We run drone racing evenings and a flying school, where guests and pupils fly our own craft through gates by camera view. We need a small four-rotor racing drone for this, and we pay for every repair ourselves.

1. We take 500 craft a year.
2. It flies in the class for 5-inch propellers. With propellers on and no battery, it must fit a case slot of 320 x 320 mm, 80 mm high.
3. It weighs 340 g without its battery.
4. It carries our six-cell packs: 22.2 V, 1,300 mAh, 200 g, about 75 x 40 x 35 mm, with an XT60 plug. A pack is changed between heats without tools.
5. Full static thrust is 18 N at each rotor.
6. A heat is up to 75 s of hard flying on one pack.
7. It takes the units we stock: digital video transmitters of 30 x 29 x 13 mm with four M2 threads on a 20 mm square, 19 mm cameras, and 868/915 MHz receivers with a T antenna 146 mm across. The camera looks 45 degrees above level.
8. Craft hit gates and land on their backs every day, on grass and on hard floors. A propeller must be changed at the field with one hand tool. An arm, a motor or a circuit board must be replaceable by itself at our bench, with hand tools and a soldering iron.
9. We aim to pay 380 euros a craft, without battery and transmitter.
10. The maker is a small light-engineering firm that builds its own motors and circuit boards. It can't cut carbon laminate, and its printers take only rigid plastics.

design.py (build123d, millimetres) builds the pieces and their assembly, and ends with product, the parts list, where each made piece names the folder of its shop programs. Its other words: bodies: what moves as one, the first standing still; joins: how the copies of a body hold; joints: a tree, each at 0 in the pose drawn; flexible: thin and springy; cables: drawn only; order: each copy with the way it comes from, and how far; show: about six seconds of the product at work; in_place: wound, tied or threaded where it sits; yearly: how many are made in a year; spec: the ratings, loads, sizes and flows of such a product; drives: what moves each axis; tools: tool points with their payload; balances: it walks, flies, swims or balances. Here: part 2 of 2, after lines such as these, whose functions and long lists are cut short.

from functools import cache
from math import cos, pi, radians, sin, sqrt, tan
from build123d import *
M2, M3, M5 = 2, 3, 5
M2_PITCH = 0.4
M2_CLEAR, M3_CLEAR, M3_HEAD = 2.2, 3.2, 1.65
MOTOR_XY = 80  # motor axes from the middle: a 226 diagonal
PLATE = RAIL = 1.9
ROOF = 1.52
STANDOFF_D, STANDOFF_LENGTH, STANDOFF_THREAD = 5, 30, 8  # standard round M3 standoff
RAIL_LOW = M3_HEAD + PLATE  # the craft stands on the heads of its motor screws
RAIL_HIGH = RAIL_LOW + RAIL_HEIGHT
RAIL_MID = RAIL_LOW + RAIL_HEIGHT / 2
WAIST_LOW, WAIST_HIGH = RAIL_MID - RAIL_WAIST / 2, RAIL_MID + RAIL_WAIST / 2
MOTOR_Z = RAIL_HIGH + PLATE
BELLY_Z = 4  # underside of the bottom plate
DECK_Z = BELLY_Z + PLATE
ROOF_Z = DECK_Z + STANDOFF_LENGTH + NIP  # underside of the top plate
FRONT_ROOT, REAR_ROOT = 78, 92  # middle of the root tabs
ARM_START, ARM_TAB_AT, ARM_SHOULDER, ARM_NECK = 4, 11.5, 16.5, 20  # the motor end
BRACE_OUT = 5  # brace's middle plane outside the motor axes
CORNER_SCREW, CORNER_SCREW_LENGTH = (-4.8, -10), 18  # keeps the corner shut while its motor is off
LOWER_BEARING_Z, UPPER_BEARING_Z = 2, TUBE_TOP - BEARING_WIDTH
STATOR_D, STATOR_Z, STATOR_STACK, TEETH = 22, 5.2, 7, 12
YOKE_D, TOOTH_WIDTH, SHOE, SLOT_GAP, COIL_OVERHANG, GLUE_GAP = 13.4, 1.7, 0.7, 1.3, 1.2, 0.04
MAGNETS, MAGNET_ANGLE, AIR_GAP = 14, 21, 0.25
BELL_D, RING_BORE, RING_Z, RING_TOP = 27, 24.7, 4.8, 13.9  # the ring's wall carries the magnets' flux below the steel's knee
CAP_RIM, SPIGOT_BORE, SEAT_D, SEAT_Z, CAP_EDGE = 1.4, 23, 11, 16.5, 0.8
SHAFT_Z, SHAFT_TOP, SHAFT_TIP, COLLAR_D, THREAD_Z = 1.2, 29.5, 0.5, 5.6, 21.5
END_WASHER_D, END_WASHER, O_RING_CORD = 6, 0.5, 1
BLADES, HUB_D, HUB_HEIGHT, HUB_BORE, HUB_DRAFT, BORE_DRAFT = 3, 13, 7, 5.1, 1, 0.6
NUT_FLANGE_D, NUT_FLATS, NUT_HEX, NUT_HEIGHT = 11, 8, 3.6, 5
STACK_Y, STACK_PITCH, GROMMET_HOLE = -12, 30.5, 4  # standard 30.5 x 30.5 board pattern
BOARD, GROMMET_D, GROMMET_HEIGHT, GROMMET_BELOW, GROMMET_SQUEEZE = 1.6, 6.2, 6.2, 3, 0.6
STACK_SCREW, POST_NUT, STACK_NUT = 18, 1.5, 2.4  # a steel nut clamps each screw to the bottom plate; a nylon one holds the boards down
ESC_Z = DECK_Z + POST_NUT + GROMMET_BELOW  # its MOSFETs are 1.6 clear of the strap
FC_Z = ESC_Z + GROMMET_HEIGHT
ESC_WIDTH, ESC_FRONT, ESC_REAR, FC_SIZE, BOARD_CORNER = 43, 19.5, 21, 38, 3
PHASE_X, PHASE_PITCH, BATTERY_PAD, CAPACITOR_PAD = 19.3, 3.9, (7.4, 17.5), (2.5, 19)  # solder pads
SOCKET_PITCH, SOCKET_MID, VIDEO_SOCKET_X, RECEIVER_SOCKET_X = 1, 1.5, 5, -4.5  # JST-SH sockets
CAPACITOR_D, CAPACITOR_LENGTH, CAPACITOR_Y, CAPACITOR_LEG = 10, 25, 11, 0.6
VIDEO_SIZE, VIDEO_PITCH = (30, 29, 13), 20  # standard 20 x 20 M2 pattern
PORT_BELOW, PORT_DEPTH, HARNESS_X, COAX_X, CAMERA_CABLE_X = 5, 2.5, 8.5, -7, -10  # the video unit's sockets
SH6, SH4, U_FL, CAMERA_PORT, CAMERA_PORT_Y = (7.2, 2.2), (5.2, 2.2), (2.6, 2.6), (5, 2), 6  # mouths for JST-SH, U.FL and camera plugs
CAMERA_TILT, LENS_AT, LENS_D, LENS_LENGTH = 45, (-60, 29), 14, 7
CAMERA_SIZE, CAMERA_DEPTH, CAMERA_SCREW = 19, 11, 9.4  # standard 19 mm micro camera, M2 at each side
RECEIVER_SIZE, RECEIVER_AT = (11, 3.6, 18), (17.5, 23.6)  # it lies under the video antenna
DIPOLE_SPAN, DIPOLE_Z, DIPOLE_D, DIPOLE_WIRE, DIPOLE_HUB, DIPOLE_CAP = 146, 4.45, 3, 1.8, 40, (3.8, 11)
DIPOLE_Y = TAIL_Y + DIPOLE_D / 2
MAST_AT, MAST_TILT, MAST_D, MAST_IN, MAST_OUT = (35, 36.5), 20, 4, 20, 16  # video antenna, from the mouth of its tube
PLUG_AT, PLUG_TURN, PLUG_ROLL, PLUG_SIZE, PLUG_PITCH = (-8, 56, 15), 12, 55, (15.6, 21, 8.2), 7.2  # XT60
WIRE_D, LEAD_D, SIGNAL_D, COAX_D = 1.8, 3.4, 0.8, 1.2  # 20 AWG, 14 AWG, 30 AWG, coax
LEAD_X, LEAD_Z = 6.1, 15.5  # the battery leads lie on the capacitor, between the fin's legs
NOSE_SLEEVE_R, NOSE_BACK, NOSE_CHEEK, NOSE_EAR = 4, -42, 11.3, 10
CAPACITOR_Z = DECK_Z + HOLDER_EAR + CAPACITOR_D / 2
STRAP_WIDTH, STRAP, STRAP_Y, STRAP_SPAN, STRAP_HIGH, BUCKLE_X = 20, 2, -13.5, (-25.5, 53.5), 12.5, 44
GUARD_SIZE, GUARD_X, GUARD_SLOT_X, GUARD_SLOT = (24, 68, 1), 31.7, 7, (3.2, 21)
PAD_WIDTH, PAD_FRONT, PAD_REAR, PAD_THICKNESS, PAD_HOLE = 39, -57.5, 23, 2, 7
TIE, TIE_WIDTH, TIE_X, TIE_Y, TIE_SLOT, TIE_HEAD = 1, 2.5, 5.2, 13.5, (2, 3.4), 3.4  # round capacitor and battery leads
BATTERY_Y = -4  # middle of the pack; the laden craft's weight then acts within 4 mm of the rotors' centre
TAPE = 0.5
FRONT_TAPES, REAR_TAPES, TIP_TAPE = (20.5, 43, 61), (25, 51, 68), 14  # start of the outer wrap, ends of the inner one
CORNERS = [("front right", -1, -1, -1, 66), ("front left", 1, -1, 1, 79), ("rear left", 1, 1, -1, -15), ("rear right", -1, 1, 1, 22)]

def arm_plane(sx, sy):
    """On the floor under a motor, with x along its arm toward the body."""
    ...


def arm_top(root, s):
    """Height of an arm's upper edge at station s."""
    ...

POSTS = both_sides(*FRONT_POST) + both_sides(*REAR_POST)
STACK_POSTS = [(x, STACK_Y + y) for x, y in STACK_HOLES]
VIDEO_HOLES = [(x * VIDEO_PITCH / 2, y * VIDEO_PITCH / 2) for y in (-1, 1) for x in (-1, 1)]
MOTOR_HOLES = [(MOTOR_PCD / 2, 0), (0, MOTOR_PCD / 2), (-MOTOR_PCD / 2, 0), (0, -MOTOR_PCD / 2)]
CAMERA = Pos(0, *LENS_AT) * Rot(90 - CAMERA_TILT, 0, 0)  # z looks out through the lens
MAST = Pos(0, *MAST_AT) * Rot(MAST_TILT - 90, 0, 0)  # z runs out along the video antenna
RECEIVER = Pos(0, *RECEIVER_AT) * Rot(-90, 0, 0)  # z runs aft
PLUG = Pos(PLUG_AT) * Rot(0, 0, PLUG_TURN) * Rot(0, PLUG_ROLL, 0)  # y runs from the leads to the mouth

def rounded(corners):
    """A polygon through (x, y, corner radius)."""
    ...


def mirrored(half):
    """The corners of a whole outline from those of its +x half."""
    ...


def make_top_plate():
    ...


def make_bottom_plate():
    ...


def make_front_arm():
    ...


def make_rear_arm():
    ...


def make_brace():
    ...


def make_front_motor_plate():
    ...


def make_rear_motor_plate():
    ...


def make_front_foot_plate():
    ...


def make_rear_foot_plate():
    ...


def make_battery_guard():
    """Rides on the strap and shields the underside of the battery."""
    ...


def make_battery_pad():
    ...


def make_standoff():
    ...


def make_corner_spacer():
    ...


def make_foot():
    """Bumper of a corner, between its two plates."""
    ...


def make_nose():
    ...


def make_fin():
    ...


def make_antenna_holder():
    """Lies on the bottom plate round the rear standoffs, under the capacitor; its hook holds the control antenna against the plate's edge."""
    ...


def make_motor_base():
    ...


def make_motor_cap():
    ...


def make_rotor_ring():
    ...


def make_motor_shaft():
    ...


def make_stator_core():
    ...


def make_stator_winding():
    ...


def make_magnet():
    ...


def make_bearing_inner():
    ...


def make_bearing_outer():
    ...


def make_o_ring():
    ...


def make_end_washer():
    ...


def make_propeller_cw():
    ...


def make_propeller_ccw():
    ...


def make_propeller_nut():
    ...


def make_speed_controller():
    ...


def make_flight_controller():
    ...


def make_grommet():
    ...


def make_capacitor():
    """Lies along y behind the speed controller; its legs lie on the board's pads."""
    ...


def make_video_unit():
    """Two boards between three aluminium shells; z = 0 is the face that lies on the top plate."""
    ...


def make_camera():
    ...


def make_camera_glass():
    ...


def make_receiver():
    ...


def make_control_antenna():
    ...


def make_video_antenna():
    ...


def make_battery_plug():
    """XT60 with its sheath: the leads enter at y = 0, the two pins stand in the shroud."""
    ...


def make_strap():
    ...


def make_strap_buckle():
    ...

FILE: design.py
def make_cable_tie():
    """Binds capacitor and battery leads to the bottom plate, and takes the pull on the plug."""
    side, top = LEAD_X + LEAD_D / 2, CAPACITOR_Z + CAPACITOR_D / 2
    half = [(TIE_X, BELLY_Z, 0), (TIE_X, LEAD_Z - 5, 0), (side, LEAD_Z - 0.6, LEAD_D / 2), (side, top, LEAD_D / 2)]
    inside = rounded(mirrored(half))
    with BuildPart() as tie:
        with BuildSketch(Plane.XZ):
            offset(inside, TIE)
            with Locations((TIE_X, top + TIE_HEAD / 3)):
                Rectangle(TIE_HEAD, TIE_HEAD)
            add(inside, mode=Mode.SUBTRACT)
        extrude(amount=TIE_WIDTH / 2, both=True)
    return tie.part


def tape_wrap(rows, side):
    """Cloth tape round an arm and the leads on its rear face. Rows: station, arm's top, and the leads' reach, top and bottom."""
    def outline(top, reach, lead_top, lead_low, grow):
        face = RAIL / 2 + grow
        corners = [(-face, WAIST_LOW - grow), (face + 0.3, WAIST_LOW - grow), (reach + grow, lead_low), (reach + grow, lead_top), (face + 0.3, top + grow), (-face, top + grow)]
        return rounded([(side * y, z, grow) for y, z in corners])

    with BuildPart() as wrap:
        for grow, mode in ((TAPE, Mode.ADD), (0, Mode.SUBTRACT)):
            for s, *section in rows:
                with BuildSketch(Plane.YZ.offset(s)):
                    add(outline(*section, grow))
            loft(ruled=True, mode=mode)
    return wrap.part


LEADS_FLAT = (RAIL / 2 + WIRE_D + 0.3, RAIL_MID + 1.5 * WIRE_D + 0.2, RAIL_MID - 1.5 * WIRE_D - 0.2)


def tip_tape(side):
    return tape_wrap([(0, 19.6, 7, 19.2, 13), (TIP_TAPE / 2, WAIST_HIGH + 0.6, 6, 15.8, 8), (TIP_TAPE, WAIST_HIGH, *LEADS_FLAT)], side)


def root_tape(root, stations, side):
    _, start, end = stations
    return tape_wrap([(s, arm_top(root, s), *LEADS_FLAT) for s in (start, (start + end) / 2, end)], side)


# ---------------------------------------------------------------- screws and nuts
def button_screw(d, length, head_d, head, key):
    with BuildPart() as screw:
        with BuildSketch(Plane.XZ):
            with BuildLine():
                Polyline((0.23 * head_d, head), (0, head), (0, -length), (0.39 * d, -length), (d / 2, 0.12 * d - length), (d / 2, 0), (head_d / 2, 0), (head_d / 2, 0.15 * head))
                RadiusArc((head_d / 2, 0.15 * head), (0.23 * head_d, head), -0.55 * head_d)
            make_face()
        revolve(axis=Axis.Z)
        with BuildSketch(Plane.XY.offset(head)):
            RegularPolygon(key / 2, 6, major_radius=False)
        extrude(amount=-0.63 * head, mode=Mode.SUBTRACT)
    return screw.part


def make_m3_screw(length):
    return button_screw(M3, length, 5.7, M3_HEAD, 2)


def make_m2_screw(length):
    return button_screw(M2, length, 3.6, 1.2, 1.3)


def make_m3_nut(height):
    with BuildPart() as nut:
        with BuildSketch():
            RegularPolygon(5.5 / 2, 6, major_radius=False)
        extrude(amount=height)
        Hole(M3 / 2)
    return nut.part


# ---------------------------------------------------------------- assembly
def on_edge(plane):
    """Stands a flat piece up: its x stays along the plane's x, its y becomes the height."""
    return plane.location * Rot(90, 0, 0)


def corner_at(sx, sy, z):
    """Turns a piece that is drawn for the corner (+, +) to another corner."""
    return Pos(sx * MOTOR_XY, sy * MOTOR_XY, z) * Rot(0, 0, {(1, 1): 0, (-1, 1): 90, (-1, -1): 180, (1, -1): 270}[sx, sy])


FLIP = Rot(180, 0, 0)
MOTORS = [Pos(sx * MOTOR_XY, sy * MOTOR_XY, MOTOR_Z) for _, sx, sy, *_ in CORNERS]
ROTORS = [motor * Rot(0, 0, corner[4]) for motor, corner in zip(MOTORS, CORNERS)]
ARMS = [arm_plane(sx, sy) for _, sx, sy, *_ in CORNERS]
PLATE_PLACES = [corner_at(-1, -1, 0), Pos(MOTOR_XY, -MOTOR_XY) * FLIP, corner_at(1, 1, 0), corner_at(-1, 1, 0)]  # the front left ones are turned over
FOOT_PLATES, MOTOR_PLATES = ([Pos(0, 0, z) * place for place in PLATE_PLACES] for z in (RAIL_LOW - PLATE / 2, RAIL_HIGH + PLATE / 2))
BEARING_LEVELS = (LOWER_BEARING_Z, UPPER_BEARING_Z)

if __name__ == "__main__":
    front_arm, rear_arm, brace, foot, standoff = make_front_arm(), make_rear_arm(), make_brace(), make_foot(), make_standoff()
    front_plate, rear_plate, front_foot_plate, rear_foot_plate = make_front_motor_plate(), make_rear_motor_plate(), make_front_foot_plate(), make_rear_foot_plate()
    spacer, corner_screw, stack_screw, post_nut = make_corner_spacer(), make_m2_screw(CORNER_SCREW_LENGTH), make_m3_screw(STACK_SCREW), make_m3_nut(POST_NUT)
    base, core, winding, cap, rotor_ring, shaft, magnet = make_motor_base(), make_stator_core(), make_stator_winding(), make_motor_cap(), make_rotor_ring(), make_motor_shaft(), make_magnet()
    inner, outer, o_ring, end_washer, prop_nut = make_bearing_inner(), make_bearing_outer(), make_o_ring(), make_end_washer(), make_propeller_nut()
    short_screw, long_screw, small_screw, end_screw = make_m3_screw(6), make_m3_screw(20), make_m2_screw(5), make_m2_screw(4)
    grommet, stack_nut, right_tape, left_tape = make_grommet(), make_m3_nut(STACK_NUT), tip_tape(1), tip_tape(-1)
    assembly = Compound(children=[
        Pos(0, 0, BELLY_Z) * make_bottom_plate(),  # Bottom plate-1
        Pos(0, 0, ROOF_Z) * make_top_plate(),  # Top plate-1
        *[on_edge(plane) * front_arm for plane in ARMS[:2]],  # Front arm
        *[on_edge(plane) * rear_arm for plane in ARMS[2:]],  # Rear arm
        *[Rot(0, 0, 90 * k) * Pos(0, -MOTOR_XY - BRACE_OUT, RAIL_MID) * Rot(90, 0, 0) * brace for k in range(4)],  # Brace
        *[place * front_plate for place in MOTOR_PLATES[:2]],  # Front motor plate
        *[place * rear_plate for place in MOTOR_PLATES[2:]],  # Rear motor plate
        *[place * front_foot_plate for place in FOOT_PLATES[:2]],  # Front foot plate
        *[place * rear_foot_plate for place in FOOT_PLATES[2:]],  # Rear foot plate
        *[Pos((place * Pos(CORNER_SCREW)).position) * Pos(0, 0, -PLATE / 2) * FLIP * corner_screw for place in FOOT_PLATES],  # Corner screw
        *[corner_at(sx, sy, RAIL_LOW) * foot for _, sx, sy, *_ in CORNERS],  # Foot
        *[corner_at(sx, sy, RAIL_LOW) * Pos(x, y) * spacer for _, sx, sy, *_ in CORNERS for x, y in MOTOR_HOLES],  # Corner spacer
        *[Pos(x, y, DECK_Z) * standoff for x, y in POSTS],  # Standoff
        *[Pos(x, y, BELLY_Z) * FLIP * short_screw for x, y in POSTS],  # Bottom screw
        *[Pos(x, y, ROOF_Z + ROOF) * short_screw for x, y in POSTS],  # Top screw
        *[motor * Pos(x, y, RAIL_LOW - PLATE - MOTOR_Z) * FLIP * long_screw for motor in MOTORS for x, y in MOTOR_HOLES],  # Motor screw
        *[motor * base for motor in MOTORS],  # Motor base
        *[motor * core for motor in MOTORS],  # Stator core
        *[motor * winding for motor in MOTORS],  # Stator winding
        *[motor * Pos(0, 0, z) * outer for motor in MOTORS for z in BEARING_LEVELS],  # Bearing outer ring
        *[rotor * Pos(0, 0, z) * inner for rotor in ROTORS for z in BEARING_LEVELS],  # Bearing inner ring
        *[rotor * shaft for rotor in ROTORS],  # Motor shaft
        *[rotor * cap for rotor in ROTORS],  # Motor cap
        *[rotor * rotor_ring for rotor in ROTORS],  # Rotor ring
        *[rotor * Rot(0, 0, 360 / MAGNETS * k) * magnet for rotor in ROTORS for k in range(0, MAGNETS, 2)],  # Magnet
        *[rotor * Rot(0, 0, 360 / MAGNETS * k) * magnet for rotor in ROTORS for k in range(1, MAGNETS, 2)],  # South magnet
        *[rotor * Pos(0, 0, (SHAFT_Z + LOWER_BEARING_Z) / 2) * o_ring for rotor in ROTORS],  # Preload ring
        *[rotor * Pos(0, 0, SHAFT_Z - END_WASHER) * end_washer for rotor in ROTORS],  # Shaft washer
        *[rotor * Pos(0, 0, SHAFT_Z - END_WASHER) * FLIP * end_screw for rotor in ROTORS],  # Shaft screw
        *[rotor * Pos(0, 0, SEAT_Z) * make_propeller_cw() for rotor in ROTORS[0::2]],  # Propeller CW
        *[rotor * Pos(0, 0, SEAT_Z) * make_propeller_ccw() for rotor in ROTORS[1::2]],  # Propeller CCW
        *[rotor * Pos(0, 0, SEAT_Z + HUB_HEIGHT) * prop_nut for rotor in ROTORS],  # Propeller nut
        Pos(0, STACK_Y, ESC_Z) * make_speed_controller(),  # Speed controller-1
        Pos(0, STACK_Y, FC_Z) * make_flight_controller(),  # Flight controller-1
        *[Pos(x, y, z) * grommet for z in (ESC_Z, FC_Z) for x, y in STACK_POSTS],  # Grommet
        *[Pos(x, y, BELLY_Z) * FLIP * stack_screw for x, y in STACK_POSTS],  # Stack screw
        *[Pos(x, y, DECK_Z) * post_nut for x, y in STACK_POSTS],  # Post nut
        *[Pos(x, y, DECK_Z + POST_NUT + 2 * GROMMET_HEIGHT - GROMMET_SQUEEZE) * stack_nut for x, y in STACK_POSTS],  # Stack nut
        Pos(0, CAPACITOR_Y, CAPACITOR_Z) * make_capacitor(),  # Capacitor-1
        Pos(0, TIE_Y, 0) * make_cable_tie(),  # Cable tie-1
        PLUG * make_battery_plug(),  # Battery plug-1
        Pos(0, STACK_Y, ROOF_Z) * make_video_unit(),  # Video unit-1
        *[Pos(x, STACK_Y + y, ROOF_Z + ROOF) * small_screw for x, y in VIDEO_HOLES],  # Video screw
        make_nose(),  # Nose-1
        CAMERA * make_camera(),  # Camera-1
        CAMERA * make_camera_glass(),  # Camera glass-1
        *[CAMERA * Pos(side * NOSE_CHEEK, 0, -CAMERA_SCREW) * Rot(0, side * 90, 0) * small_screw for side in (-1, 1)],  # Camera screw
        make_fin(),  # Fin-1
        MAST * make_video_antenna(),  # Video antenna-1
        RECEIVER * make_receiver(),  # Receiver-1
        Pos(0, 0, DECK_Z) * make_antenna_holder(),  # Antenna holder-1
        Pos(0, DIPOLE_Y, DIPOLE_Z) * make_control_antenna(),  # Control antenna-1
        Pos(0, 0, BELLY_Z - PAD_THICKNESS) * make_battery_pad(),  # Battery pad-1
        Pos(GUARD_X, STRAP_Y, STRAP) * make_battery_guard(),  # Battery guard-1
        Pos(0, STRAP_Y, 0) * make_strap(),  # Strap-1
        Pos(BUCKLE_X, STRAP_Y, STRAP_HIGH + 0.55 * STRAP) * make_strap_buckle(),  # Strap buckle-1
        *[ARMS[k].location * Pos(tapes[0], 0) * right_tape for k, tapes in ((0, FRONT_TAPES), (3, REAR_TAPES))],  # Right tip tape
        *[ARMS[k].location * Pos(tapes[0], 0) * left_tape for k, tapes in ((1, FRONT_TAPES), (2, REAR_TAPES))],  # Left tip tape
        ARMS[0].location * root_tape(FRONT_ROOT, FRONT_TAPES, 1),  # Front right tape-1
        ARMS[1].location * root_tape(FRONT_ROOT, FRONT_TAPES, -1),  # Front left tape-1
        ARMS[2].location * root_tape(REAR_ROOT, REAR_TAPES, -1),  # Rear left tape-1
        ARMS[3].location * root_tape(REAR_ROOT, REAR_TAPES, 1),  # Rear right tape-1
    ])


# ---------------------------------------------------------------- wiring
def point(place, at, way):
    """A point of a cable on the frame, given in the coordinates of place."""
    start = (place * Pos(at)).position
    heading = ((place * Pos(Vector(at) + Vector(way))).position - start).normalized()
    return ["frame", [round(v, 2) for v in start], [round(v, 3) for v in heading]]


def cable(d, colour, *points):
    return {"d": d, "finish": f"{colour} rubber", "through": list(points)}


def motor_lead(sx, sy, k):
    """Lead k (0 lowest) of a motor: out between the base's arms, down to the arm's rear face, along it and onto its pad."""
    arm, side, pitch = arm_plane(sx, sy).location, -sx, WIRE_D + 0.05
    outlet = corner_at(sx, sy, MOTOR_Z) * Rot(0, 0, 225)
    flat, level = side * (RAIL / 2 + WIRE_D / 2 + 0.05), RAIL_MID + (k - 1) * pitch
    tip, _, last = FRONT_TAPES if sy < 0 else REAR_TAPES
    pad_y, pad_z, lane = STACK_Y + sy * (2.5 - k) * PHASE_PITCH, ESC_Z + BOARD + WIRE_D / 2, sx * (PHASE_X + 0.9)
    points = [point(outlet, (8, side * (k - 1) * pitch, STATOR_Z - COIL_OVERHANG - 0.2 - WIRE_D / 2), (1, 0, -0.2)),
              point(arm, (ARM_SHOULDER - 0.8, flat + side * (k * pitch - 0.5), MOTOR_Z + WIRE_D / 2 + 0.3), (1, side * 0.15, -0.2)),
              point(arm, (tip + 1, flat + side * k * pitch, 17.2 - (tip - ARM_NECK) * 0.2), (1, 0, -0.75)),
              point(arm, (tip + TIP_TAPE, flat, level), (1, 0, 0)),
              point(arm, (last + (0 if sy < 0 else 6), flat, level), (1, 0, 0)),
              point(Pos(), (lane, STACK_Y + sy * (19.5 if sy < 0 else 30), pad_z + k * pitch - (0 if sy < 0 else 0.4)), (0, -sy, 0))]
    if k:
        points.append(point(Pos(), (lane, pad_y + sy * (5 + 1.5 * k), pad_z + k * pitch), (0, -sy, 0)))
    return cable(WIRE_D, "black", *points, point(Pos(), (sx * PHASE_X, pad_y, pad_z), (0, -sy, -0.3 * k)))


def battery_lead(side, colour):
    return cable(LEAD_D, colour, point(Pos(), (side * BATTERY_PAD[0], STACK_Y + BATTERY_PAD[1] - 1, ESC_Z + BOARD + LEAD_D / 2), (0, 1, 0.1)),
                 point(Pos(), (side * LEAD_X, TIE_Y - 1, LEAD_Z), (0, 1, 0)), point(Pos(), (side * LEAD_X, CAPACITOR_Y + CAPACITOR_LENGTH - 2, LEAD_Z + side * 0.5), (0, 1, 0.1 * side)),
                 point(PLUG, (-side * PLUG_PITCH / 2, 0, 0), (0, 1, 0)))


def harness(colours, way):
    """Wires side by side at the sockets' pitch; way lists (x, y, z, direction)."""
    return [cable(SIGNAL_D, colour, *[point(Pos(), (x + (k - (len(colours) - 1) / 2) * SOCKET_PITCH, y, z), heading) for x, y, z, heading in way]) for k, colour in enumerate(colours)]


def lead(d, start, way):
    return cable(d, "black", start, *[point(Pos(), at, heading) for *at, heading in way])


def under_video_unit(x, end):
    """Along the video unit's underside to its front (end -1) or rear (end 1), and round into the socket there."""
    face, bend, along = STACK_Y + end * VIDEO_SIZE[1] / 2, (PORT_Z - LANE_Z) / 2, (0, end, 0)
    return [(x, STACK_Y - end * (VIDEO_SIZE[1] / 2 - 2), LANE_Z, along), (x, face, LANE_Z, along), (x, face + end * bend, LANE_Z + bend, RISE), (x, face, PORT_Z, (0, -end, 0)),
            (x, face - end * PORT_DEPTH, PORT_Z, (0, -end, 0))]


AFT, FORE, RISE, FALL = (0, 1, 0), (0, -1, 0), (0, 0, 1), (0, 0, -1)
CAMERA_AXIS = (0, -cos(radians(CAMERA_TILT)), sin(radians(CAMERA_TILT)))
MAST_AXIS = (0, cos(radians(MAST_TILT)), sin(radians(MAST_TILT)))
ESC_PORT, FC_PORT = ESC_Z + BOARD + SOCKET_MID, FC_Z + BOARD + SOCKET_MID
FC_FRONT, FC_REAR = STACK_Y - FC_SIZE / 2, STACK_Y + FC_SIZE / 2
PORT_Z, LANE_Z = ROOF_Z - PORT_BELOW, ROOF_Z - VIDEO_SIZE[2] - 1
SERIAL = ["white", "yellow", "black", "red"]

# Rails
#   VBAT  22.2 V (25.2 full) from a 6S pack: XT60 and 14 AWG to the speed controller; 40 A mean in a race, 180 A for a second or two.
#         As on any racer, this path has no fuse; the flight controller warns of a low pack. The harness has a 2 A fuse.
#         Two 26 V suppressors, 1000 uF and a ceramic at each half bridge keep it under the MOSFETs' 40 V
#   +10V  gate drivers, 40 mA: converter on the speed controller; from it +3V3 for the motor processors, 50 mA
#   +9V   video unit and camera, 0.9 A, and +5V, receiver, 0.1 A: converters on the flight controller, fed through the harness
#   +3V3  processor, gyro and flash, 0.15 A: linear regulator from +5V or USB
# Loads and inputs
#   four motors, 44 A peak each: one three-phase bridge each, by three 20 AWG leads; braking and rotor position by the same leads.
#         The MOSFETs have 1.4 milliohms (2.1 hot): 7 W in all four bridges at the rated 20 A, 33 W in a burst
#   gyro: on the flight controller, by SPI; battery current: shunts on the speed controller, by the harness
#   camera: coaxial bundle to the video unit; video unit (6-pin plug, 9 V) and receiver (4-pin plug, 5 V): four wires each to a serial port, and a coax to their antennas
#   stop: the receiver's disarm channel, or loss of its signal, ends the four motor signals; pulling the XT60 isolates the craft
# The harnesses end in keyed JST-SH plugs and the coax in U.FL plugs; their sockets are drawn, the plugs are not
CABLES = [
    *[motor_lead(sx, sy, k) for _, sx, sy, *_ in CORNERS for k in range(3)],
    battery_lead(1, "red"),
    battery_lead(-1, "black"),
    *harness(["red", "black", "yellow", "blue"] + ["white"] * 4, [(0, FC_FRONT + 1, ESC_PORT, FORE), (0, FC_FRONT - 3, (ESC_PORT + FC_PORT) / 2, RISE), (0, FC_FRONT + 1, FC_PORT, AFT)]),
    *harness(SERIAL, [(RECEIVER_SOCKET_X, FC_REAR - 1, FC_PORT, AFT), (RECEIVER_SOCKET_X + 1.5, FC_REAR + 2.5, FC_PORT + 2.5, (0.3, 0.5, 1)), (-1, FC_REAR + 6, FC_PORT + 4, (0.2, 1, -0.2)),
                      (*RECEIVER.position, AFT), (*(RECEIVER * Pos(0, 0, PORT_DEPTH)).position, AFT)]),
    lead(COAX_D, point(RECEIVER, (0, 0, RECEIVER_SIZE[2] - PORT_DEPTH), RISE), [(0, DIPOLE_Y + 17, 15, FALL), (0, DIPOLE_Y + 6, DIPOLE_Z, FORE)]),
    # The top plate's three leads go to the far end of the video unit. They are 60 to 70 long, so that it is plugged in, and later lifted off, lying beside the body
    *harness(SERIAL, [(VIDEO_SOCKET_X + 1, FC_REAR - 1, FC_PORT, AFT), (VIDEO_SOCKET_X + 1.5, FC_REAR + 2.8, FC_PORT + 2.6, RISE), (HARNESS_X - 1, FC_REAR, FC_PORT + 5, (0.2, -1, -0.3)),
                      *under_video_unit(HARNESS_X, -1)]),
    lead(1.5, point(CAMERA, (0, CAMERA_PORT_Y, PORT_DEPTH - LENS_LENGTH - CAMERA_DEPTH), FALL), [(*(CAMERA * Pos(0, CAMERA_PORT_Y, -LENS_LENGTH - CAMERA_DEPTH - 0.5)).position, -Vector(CAMERA_AXIS)),
         (-3, FC_FRONT - 5, LANE_Z - 2, (-0.8, 1, 0.4)), *under_video_unit(CAMERA_CABLE_X, 1)]),
    lead(COAX_D, point(MAST, (0, 0, -MAST_IN), FALL), [(COAX_X / 2, FC_REAR + 2, LANE_Z + 4.5, (-0.7, -1, -0.7)), *under_video_unit(COAX_X, -1)]),
]


# ---------------------------------------------------------------- product
def copies(name, numbers):
    return [f"{name}-{n}" for n in numbers]


def put(names, way, travel, **more):
    return {"put": [names] if isinstance(names, str) else names, "from": [round(v, 4) for v in way], "travel": travel, **more}


def thread(male, d, pitch, start, end):
    return {"male": male, "d": d, "pitch": pitch, "from": list(start), "to": list(end)}


def magnets_of(n, names=("Magnet", "South magnet")):
    return [copy for name in names for copy in copies(name, range(MAGNETS // 2 * (n - 1) + 1, MAGNETS // 2 * n + 1))]


def propeller_of(n):
    return f"Propeller {'CW' if n % 2 else 'CCW'}-{(n + 1) // 2}"


def rotor_of(n):
    single = ["Motor shaft", "Motor cap", "Rotor ring", "Preload ring", "Shaft washer", "Shaft screw", "Propeller nut"]
    return [f"{name}-{n}" for name in single] + copies("Bearing inner ring", (2 * n - 1, 2 * n)) + magnets_of(n) + [propeller_of(n)]


def motor_joins(n):
    seats = [[f"Bearing outer ring-{k}", f"Motor base-{n}", "press"] for k in (2 * n - 1, 2 * n)]  # they also take retaining compound
    return [*seats, [f"Stator core-{n}", f"Motor base-{n}", "glue"], [f"Motor shaft-{n}", f"Motor cap-{n}", "press"], [f"Rotor ring-{n}", f"Motor cap-{n}", "press"],
            *[[magnet, f"Rotor ring-{n}", "glue"] for magnet in magnets_of(n)],
            [f"Shaft screw-{n}", f"Motor shaft-{n}", "glue"], *[[screw, f"Motor base-{n}", "glue"] for screw in copies("Motor screw", range(4 * n - 3, 4 * n + 1))]]  # threadlocker


def motor_steps(n):
    # Once its glue has set, each bell is balanced to G6.3 with epoxy putty inside the ring's lip; the putty is not drawn
    bell = [{"put": [f"Motor cap-{n}"]}, put(f"Motor shaft-{n}", FALL, 20), put(f"Rotor ring-{n}", FALL, 20), put(magnets_of(n, ["Magnet"]), FALL, 15), put(magnets_of(n, ["South magnet"]), FALL, 15)]
    return [{"group": f"bell {n}", "steps": bell},
            {"group": f"motor {n}", "steps": [
                {"put": [f"Motor base-{n}"]},
                put([f"Bearing outer ring-{2 * n - 1}", f"Bearing inner ring-{2 * n - 1}"], FALL, 10),
                put([f"Bearing outer ring-{2 * n}", f"Bearing inner ring-{2 * n}"], RISE, 10),
                put([f"Stator core-{n}", f"Stator winding-{n}"], RISE, 15),
                put(f"@bell {n}", RISE, 20),
                put(f"Preload ring-{n}", FALL, 6), put(f"Shaft washer-{n}", FALL, 6), put(f"Shaft screw-{n}", FALL, 10)]}]


def board_steps(name, first):
    return {"group": name, "steps": [{"put": [f"{name}-1"]}, put(copies("Grommet", range(first, first + 4)), RISE, 8)]}


def foot_steps(n):
    return {"group": f"foot {n}", "steps": [{"put": [f"Foot-{n}"]}, put(copies("Corner spacer", range(4 * n - 3, 4 * n + 1)), FALL, 15)]}


def routed(folder, finish="black anodised"):
    return {"folder": folder, "material": "aluminium 7075-T6", "finish": finish}


def soft(folder, colour="#8e1a9c"):
    return {"folder": folder, "material": "TPU", "finish": f"{colour} plastic"}


def magnet_entry(pole):
    return {"bought": f"arc magnet N52SH, {RING_BORE} x {STATOR_D + 2 * AIR_GAP} x {STATOR_STACK}, {MAGNET_ANGLE} degrees, {pole} pole inside", "material": "neodymium", "finish": "nickel", "grams": 0.245}


def small_screw_entry(length):
    return {"bought": f"button head socket screw M2 x {length}", "material": "stainless steel", "finish": "stainless steel", "threads": [thread(True, M2, M2_PITCH, (0, 0, 0), (0, 0, -length))]}


FOUR = range(1, 5)
STATOR_NAME = "wound motor stator 2207, 12 slots, 1900 KV, 25.2 V 44 A"
CAMERA_NAME = "digital FPV camera 19 mm, with lens"
STRAP_NAME = "hook-and-loop battery strap 20 x 200, with buckle"
TAPES = {"Right tip tape-1": "Front arm-1", "Left tip tape-1": "Front arm-2", "Left tip tape-2": "Rear arm-1", "Right tip tape-2": "Rear arm-2",
         "Front right tape-1": "Front arm-1", "Front left tape-1": "Front arm-2", "Rear left tape-1": "Rear arm-1", "Rear right tape-1": "Rear arm-2"}
ROTOR_NAMES = [f"{name} rotor" for name, *_ in CORNERS]


def spin(turns, seconds, steady=True):
    return {"move": {name: 360 * n for name, n in zip(ROTOR_NAMES, turns)}, "seconds": seconds, "steady": steady}


product = {
    "name": "5-inch box-frame FPV racing quadcopter",
    "yearly": 500,
    "pieces": {
        "Bottom plate": routed("bottom_plate"),
        "Top plate": routed("top_plate", "dark grey anodised"),
        "Front arm": routed("front_arm"),
        "Rear arm": routed("rear_arm"),
        "Brace": routed("brace"),
        "Front motor plate": routed("front_motor_plate"),
        "Rear motor plate": routed("rear_motor_plate"),
        "Front foot plate": routed("front_foot_plate"),
        "Rear foot plate": routed("rear_foot_plate"),
        "Battery guard": {"folder": "battery_guard", "material": "phenolic laminate", "finish": "black plastic"},
        "Battery pad": {"folder": "battery_pad", "material": "rubber", "finish": "black rubber"},
        "Foot": soft("foot", "#5c1668"),
        "Nose": soft("nose"),
        "Fin": soft("fin"),
        "Antenna holder": {"folder": "antenna_holder", "material": "PETG", "finish": "#8e1a9c plastic"},  # rigid, as the fin stands on it
        "Standoff": {"bought": "aluminium round spacer M3 x 30, threaded, outside 5", "material": "aluminium", "finish": "black anodised",
                     "threads": [thread(False, M3, 0.5, (0, 0, 0), (0, 0, STANDOFF_THREAD)), thread(False, M3, 0.5, (0, 0, STANDOFF_LENGTH), (0, 0, STANDOFF_LENGTH - STANDOFF_THREAD))]},
        "Corner spacer": {"bought": "aluminium round spacer M3 x 13, plain, outside 4.5, length within 0.05", "material": "aluminium", "finish": "black anodised"},

        "Motor base": {"folder": "motor_base", "material": "aluminium 7075-T6", "finish": "black anodised"},
        "Motor cap": {"folder": "motor_cap", "material": "aluminium 7075-T6", "finish": "black anodised"},
        "Rotor ring": {"folder": "rotor_ring", "material": "structural steel S355", "finish": "nickel"},
        "Motor shaft": {"folder": "motor_shaft", "material": "alloy steel 42CrMo4", "finish": "nickel"},  # tempered to 34 HRC: the journal bears 5.6 N m of bending, the stud 7 kN
        "Propeller CW": {"folder": "propeller_cw", "material": "PC", "finish": "#b8102a plastic"},
        "Propeller CCW": {"folder": "propeller_ccw", "material": "PC", "finish": "#b8102a plastic"},
        "Speed controller": {"folder": "speed_controller", "material": "FR4", "finish": "black plastic"},
        "Flight controller": {"folder": "flight_controller", "material": "FR4", "finish": "black plastic"},
        "Stator core": {"bought": STATOR_NAME, "material": "electrical steel", "finish": "dark grey paint", "grams": 7.2},
        "Stator winding": {"bought": STATOR_NAME, "material": "copper", "finish": "copper", "grams": 5.5},
        "Magnet": magnet_entry("north"),
        "South magnet": magnet_entry("south"),
        "Bearing outer ring": {"bought": "BEARING 684"},
        "Bearing inner ring": {"bought": "BEARING 684"},
        "Preload ring": {"bought": "ORING 4x1"},
        "Shaft washer": {"bought": "washer 2.2 x 6 x 0.5", "material": "brass", "finish": "brass"},
        "Shaft screw": small_screw_entry(4),
        "Propeller nut": {"bought": "flanged nylon-insert lock nut M5, low", "material": "steel", "finish": "nickel", "grams": 1.6, "threads": [thread(False, M5, 0.8, (0, 0, 0), (0, 0, NUT_HEIGHT))]},
        "Bottom screw": {"bought": "ISO7380 M3x6", "finish": "stainless steel"},
        "Top screw": {"bought": "ISO7380 M3x6", "finish": "stainless steel"},  # these and the bottom screws go in with removable threadlocker
        "Motor screw": {"bought": "ISO7380 M3x20"},  # tightened crosswise to 0.8 N m
        "Corner screw": small_screw_entry(CORNER_SCREW_LENGTH),
        "Stack screw": {"bought": f"ISO7380 M3x{STACK_SCREW}"},
        "Post nut": {"bought": "ISO4035 M3"},
        "Stack nut": {"bought": "nylon hexagon nut M3", "material": "PA6", "finish": "black plastic", "threads": [thread(False, M3, 0.5, (0, 0, 0), (0, 0, STACK_NUT))]},
        "Video screw": small_screw_entry(5),
        "Camera screw": small_screw_entry(5),
        "Grommet": {"bought": "silicone board grommet M3, for a 4 mm hole", "material": "silicone", "finish": "#7a2a8c rubber"},
        "Capacitor": {"bought": "low-ESR electrolytic capacitor 1000 uF 35 V, 10 x 25", "material": "aluminium", "finish": "black plastic", "grams": 3.2},
        "Battery plug": {"bought": "XT60 battery plug with sheath, 60 A, 180 A burst", "material": "PA6", "finish": "#303236 plastic", "grams": 4.5},
        "Video unit": {"bought": "digital 5.8 GHz video transmitter, 7 to 26 V 8 W, 20 x 20", "material": "aluminium", "finish": "aluminium", "grams": 19,
                       "threads": [thread(False, M2, M2_PITCH, (x, y, 0), (x, y, -6)) for x, y in VIDEO_HOLES]},
        "Camera": {"bought": CAMERA_NAME, "material": "ABS", "finish": "black plastic", "grams": 5.8,
                   "threads": [thread(False, M2, M2_PITCH, (side * CAMERA_SIZE / 2, 0, -CAMERA_SCREW), (side * (CAMERA_SIZE / 2 - 4), 0, -CAMERA_SCREW)) for side in (-1, 1)]},
        "Camera glass": {"bought": CAMERA_NAME, "material": "glass", "finish": "#10121a paint", "grams": 0.2},
        "Receiver": {"bought": "868/915 MHz control receiver in heat shrink, 5 V 0.5 W", "material": "FR4", "finish": "black plastic", "grams": 0.8},
        "Control antenna": {"bought": "868/915 MHz T dipole antenna", "material": "PVC", "finish": "black plastic", "grams": 3.4},
        "Video antenna": {"bought": "5.8 GHz circular polarised stub antenna", "material": "PC", "finish": "#55524f plastic", "grams": 3.5},
        "Cable tie": {"bought": "cable tie 2.5 x 100", "material": "PA6", "finish": "black plastic", "flexible": True},
        "Strap": {"bought": STRAP_NAME, "material": "fabric", "finish": "black fabric", "grams": 3.5},
        "Strap buckle": {"bought": STRAP_NAME, "material": "steel", "finish": "blackened steel", "grams": 1},
        **{name.rpartition("-")[0]: {"bought": "self-adhesive cloth tape", "material": "fabric", "finish": "black fabric", "grams": 0.3} for name in TAPES},
    },
    "bodies": {"frame": ["Bottom plate-1"], **{name: rotor_of(n) for n, name in zip(FOUR, ROTOR_NAMES)}},
    "joins": [
        *[join for n in FOUR for join in motor_joins(n)],
        ["Video antenna-1", "Fin-1", "press"],
        ["Camera glass-1", "Camera-1", "glue"],  # it comes fixed in the lens
        ["Receiver-1", "Fin-1", "press"],
        *[[f"{nut}-{n}", f"Stack screw-{n}", "glue"] for nut in ("Post nut", "Stack nut") for n in FOUR],  # removable threadlocker of a kind that nylon bears
        ["Capacitor-1", "Speed controller-1", "solder"],
        ["Cable tie-1", "Capacitor-1", "tie"],
        ["Battery pad-1", "Bottom plate-1", "glue"],
        *[[tape, arm, "glue"] for tape, arm in TAPES.items()],  # they stick by themselves
    ],
    "joints": [{"name": name, "type": "hinge", "on": "frame", "moves": name, "at": [sx * MOTOR_XY, sy * MOTOR_XY, MOTOR_Z + UPPER_BEARING_Z], "axis": [0, 0, sense]}
               for name, (_, sx, sy, sense, _) in zip(ROTOR_NAMES, CORNERS)],
    # Direct drive at 0.005 N m an ampere: 20 A rated, 44 A peak, 29,800 rpm under load
    "drives": [{"joint": name, "by": [f"Stator core-{n}", f"Rotor ring-{n}"], "rated": 0.1, "peak": 0.22, "speed": 29800 * 6, "brake": False} for n, name in zip(FOUR, ROTOR_NAMES)],
    "tools": [{"on": "Battery pad-1", "at": [0, BATTERY_Y, BELLY_Z - PAD_THICKNESS], "payload_kg": 0.2}],  # the flight battery
    "balances": True,
    "cables": CABLES,
    "order": [
        {"put": ["Bottom plate-1", *copies("Front foot plate", (1, 2)), *copies("Rear foot plate", (1, 2))]},  # they lie in a jig, and the frame is built up on them
        put(copies("Standoff", FOUR), RISE, 10),
        put(copies("Bottom screw", FOUR), FALL, 15),
        put(copies("Stack screw", FOUR), FALL, 25),
        put(copies("Post nut", FOUR), RISE, 20),
        {"group": "tail", "steps": [{"put": ["Antenna holder-1"]}, put("Control antenna-1", FORE, 15)]},
        put("@tail", RISE, 40),
        put(copies("Front arm", (1, 2)) + copies("Rear arm", (1, 2)), RISE, 40),
        put(copies("Brace", FOUR), RISE, 20),
        *[foot_steps(n) for n in FOUR],
        *[put(f"@foot {n}", RISE, 20) for n in FOUR],
        put(copies("Front motor plate", (1, 2)) + copies("Rear motor plate", (1, 2)), RISE, 10),
        put(copies("Corner screw", FOUR), FALL, 25),
        *[step for n in FOUR for step in motor_steps(n)],
        *[put(f"@motor {n}", RISE, 15) for n in FOUR],
        put(copies("Motor screw", range(1, 17)), FALL, 25),
        put("Battery pad-1", FALL, 10),
        board_steps("Speed controller", 1),
        put("@Speed controller", RISE, 40),
        put("Capacitor-1", RISE, 40),
        put("Battery plug-1", RISE, 20),
        {"put": ["Cable tie-1"], "in_place": "tied"},
        board_steps("Flight controller", 5),
        put("@Flight controller", RISE, 30),
        put(copies("Stack nut", FOUR), RISE, 20),
        put("Battery guard-1", FALL, 10),
        {"put": ["Strap-1", "Strap buckle-1"], "in_place": "threaded"},
        {"put": list(TAPES), "in_place": "wound"},
        {"group": "nose", "steps": [{"put": ["Nose-1"]}, put(["Camera-1", "Camera glass-1"], [-v for v in CAMERA_AXIS], 35), put("Camera screw-1", (-1, 0, 0), 15), put("Camera screw-2", (1, 0, 0), 15)]},
        put("@nose", RISE, 40),
        {"group": "fin", "steps": [{"put": ["Fin-1"]}, put("Video antenna-1", MAST_AXIS, 30), put("Receiver-1", AFT, 18)]},
        put("@fin", RISE, 35),  # the flight controller's sockets are plugged now, from above
        {"group": "roof", "steps": [{"put": ["Top plate-1"]}, put("Video unit-1", FALL, 10), put(copies("Video screw", FOUR), RISE, 10)]},
        put("@roof", RISE, 50),
        put(copies("Top screw", FOUR), RISE, 15),
        put([propeller_of(n) for n in FOUR], RISE, 20),
        put(copies("Propeller nut", FOUR), RISE, 12),
    ],
    "show": [spin((1, 1, 1, 1), 1), spin((5, 5, 5, 5), 1.5), spin((7, 7, 9, 9), 1.2), spin((11, 9, 13, 11), 1.2), spin((12, 10, 14, 12), 1.1)],
    "spec": {"grams": 340, "volts": 22.2,
             "loads": [{"on": f"Motor base-{n}", "newtons": 18, "way": [0, 0, 1]} for n in FOUR]},  # full static thrust
}
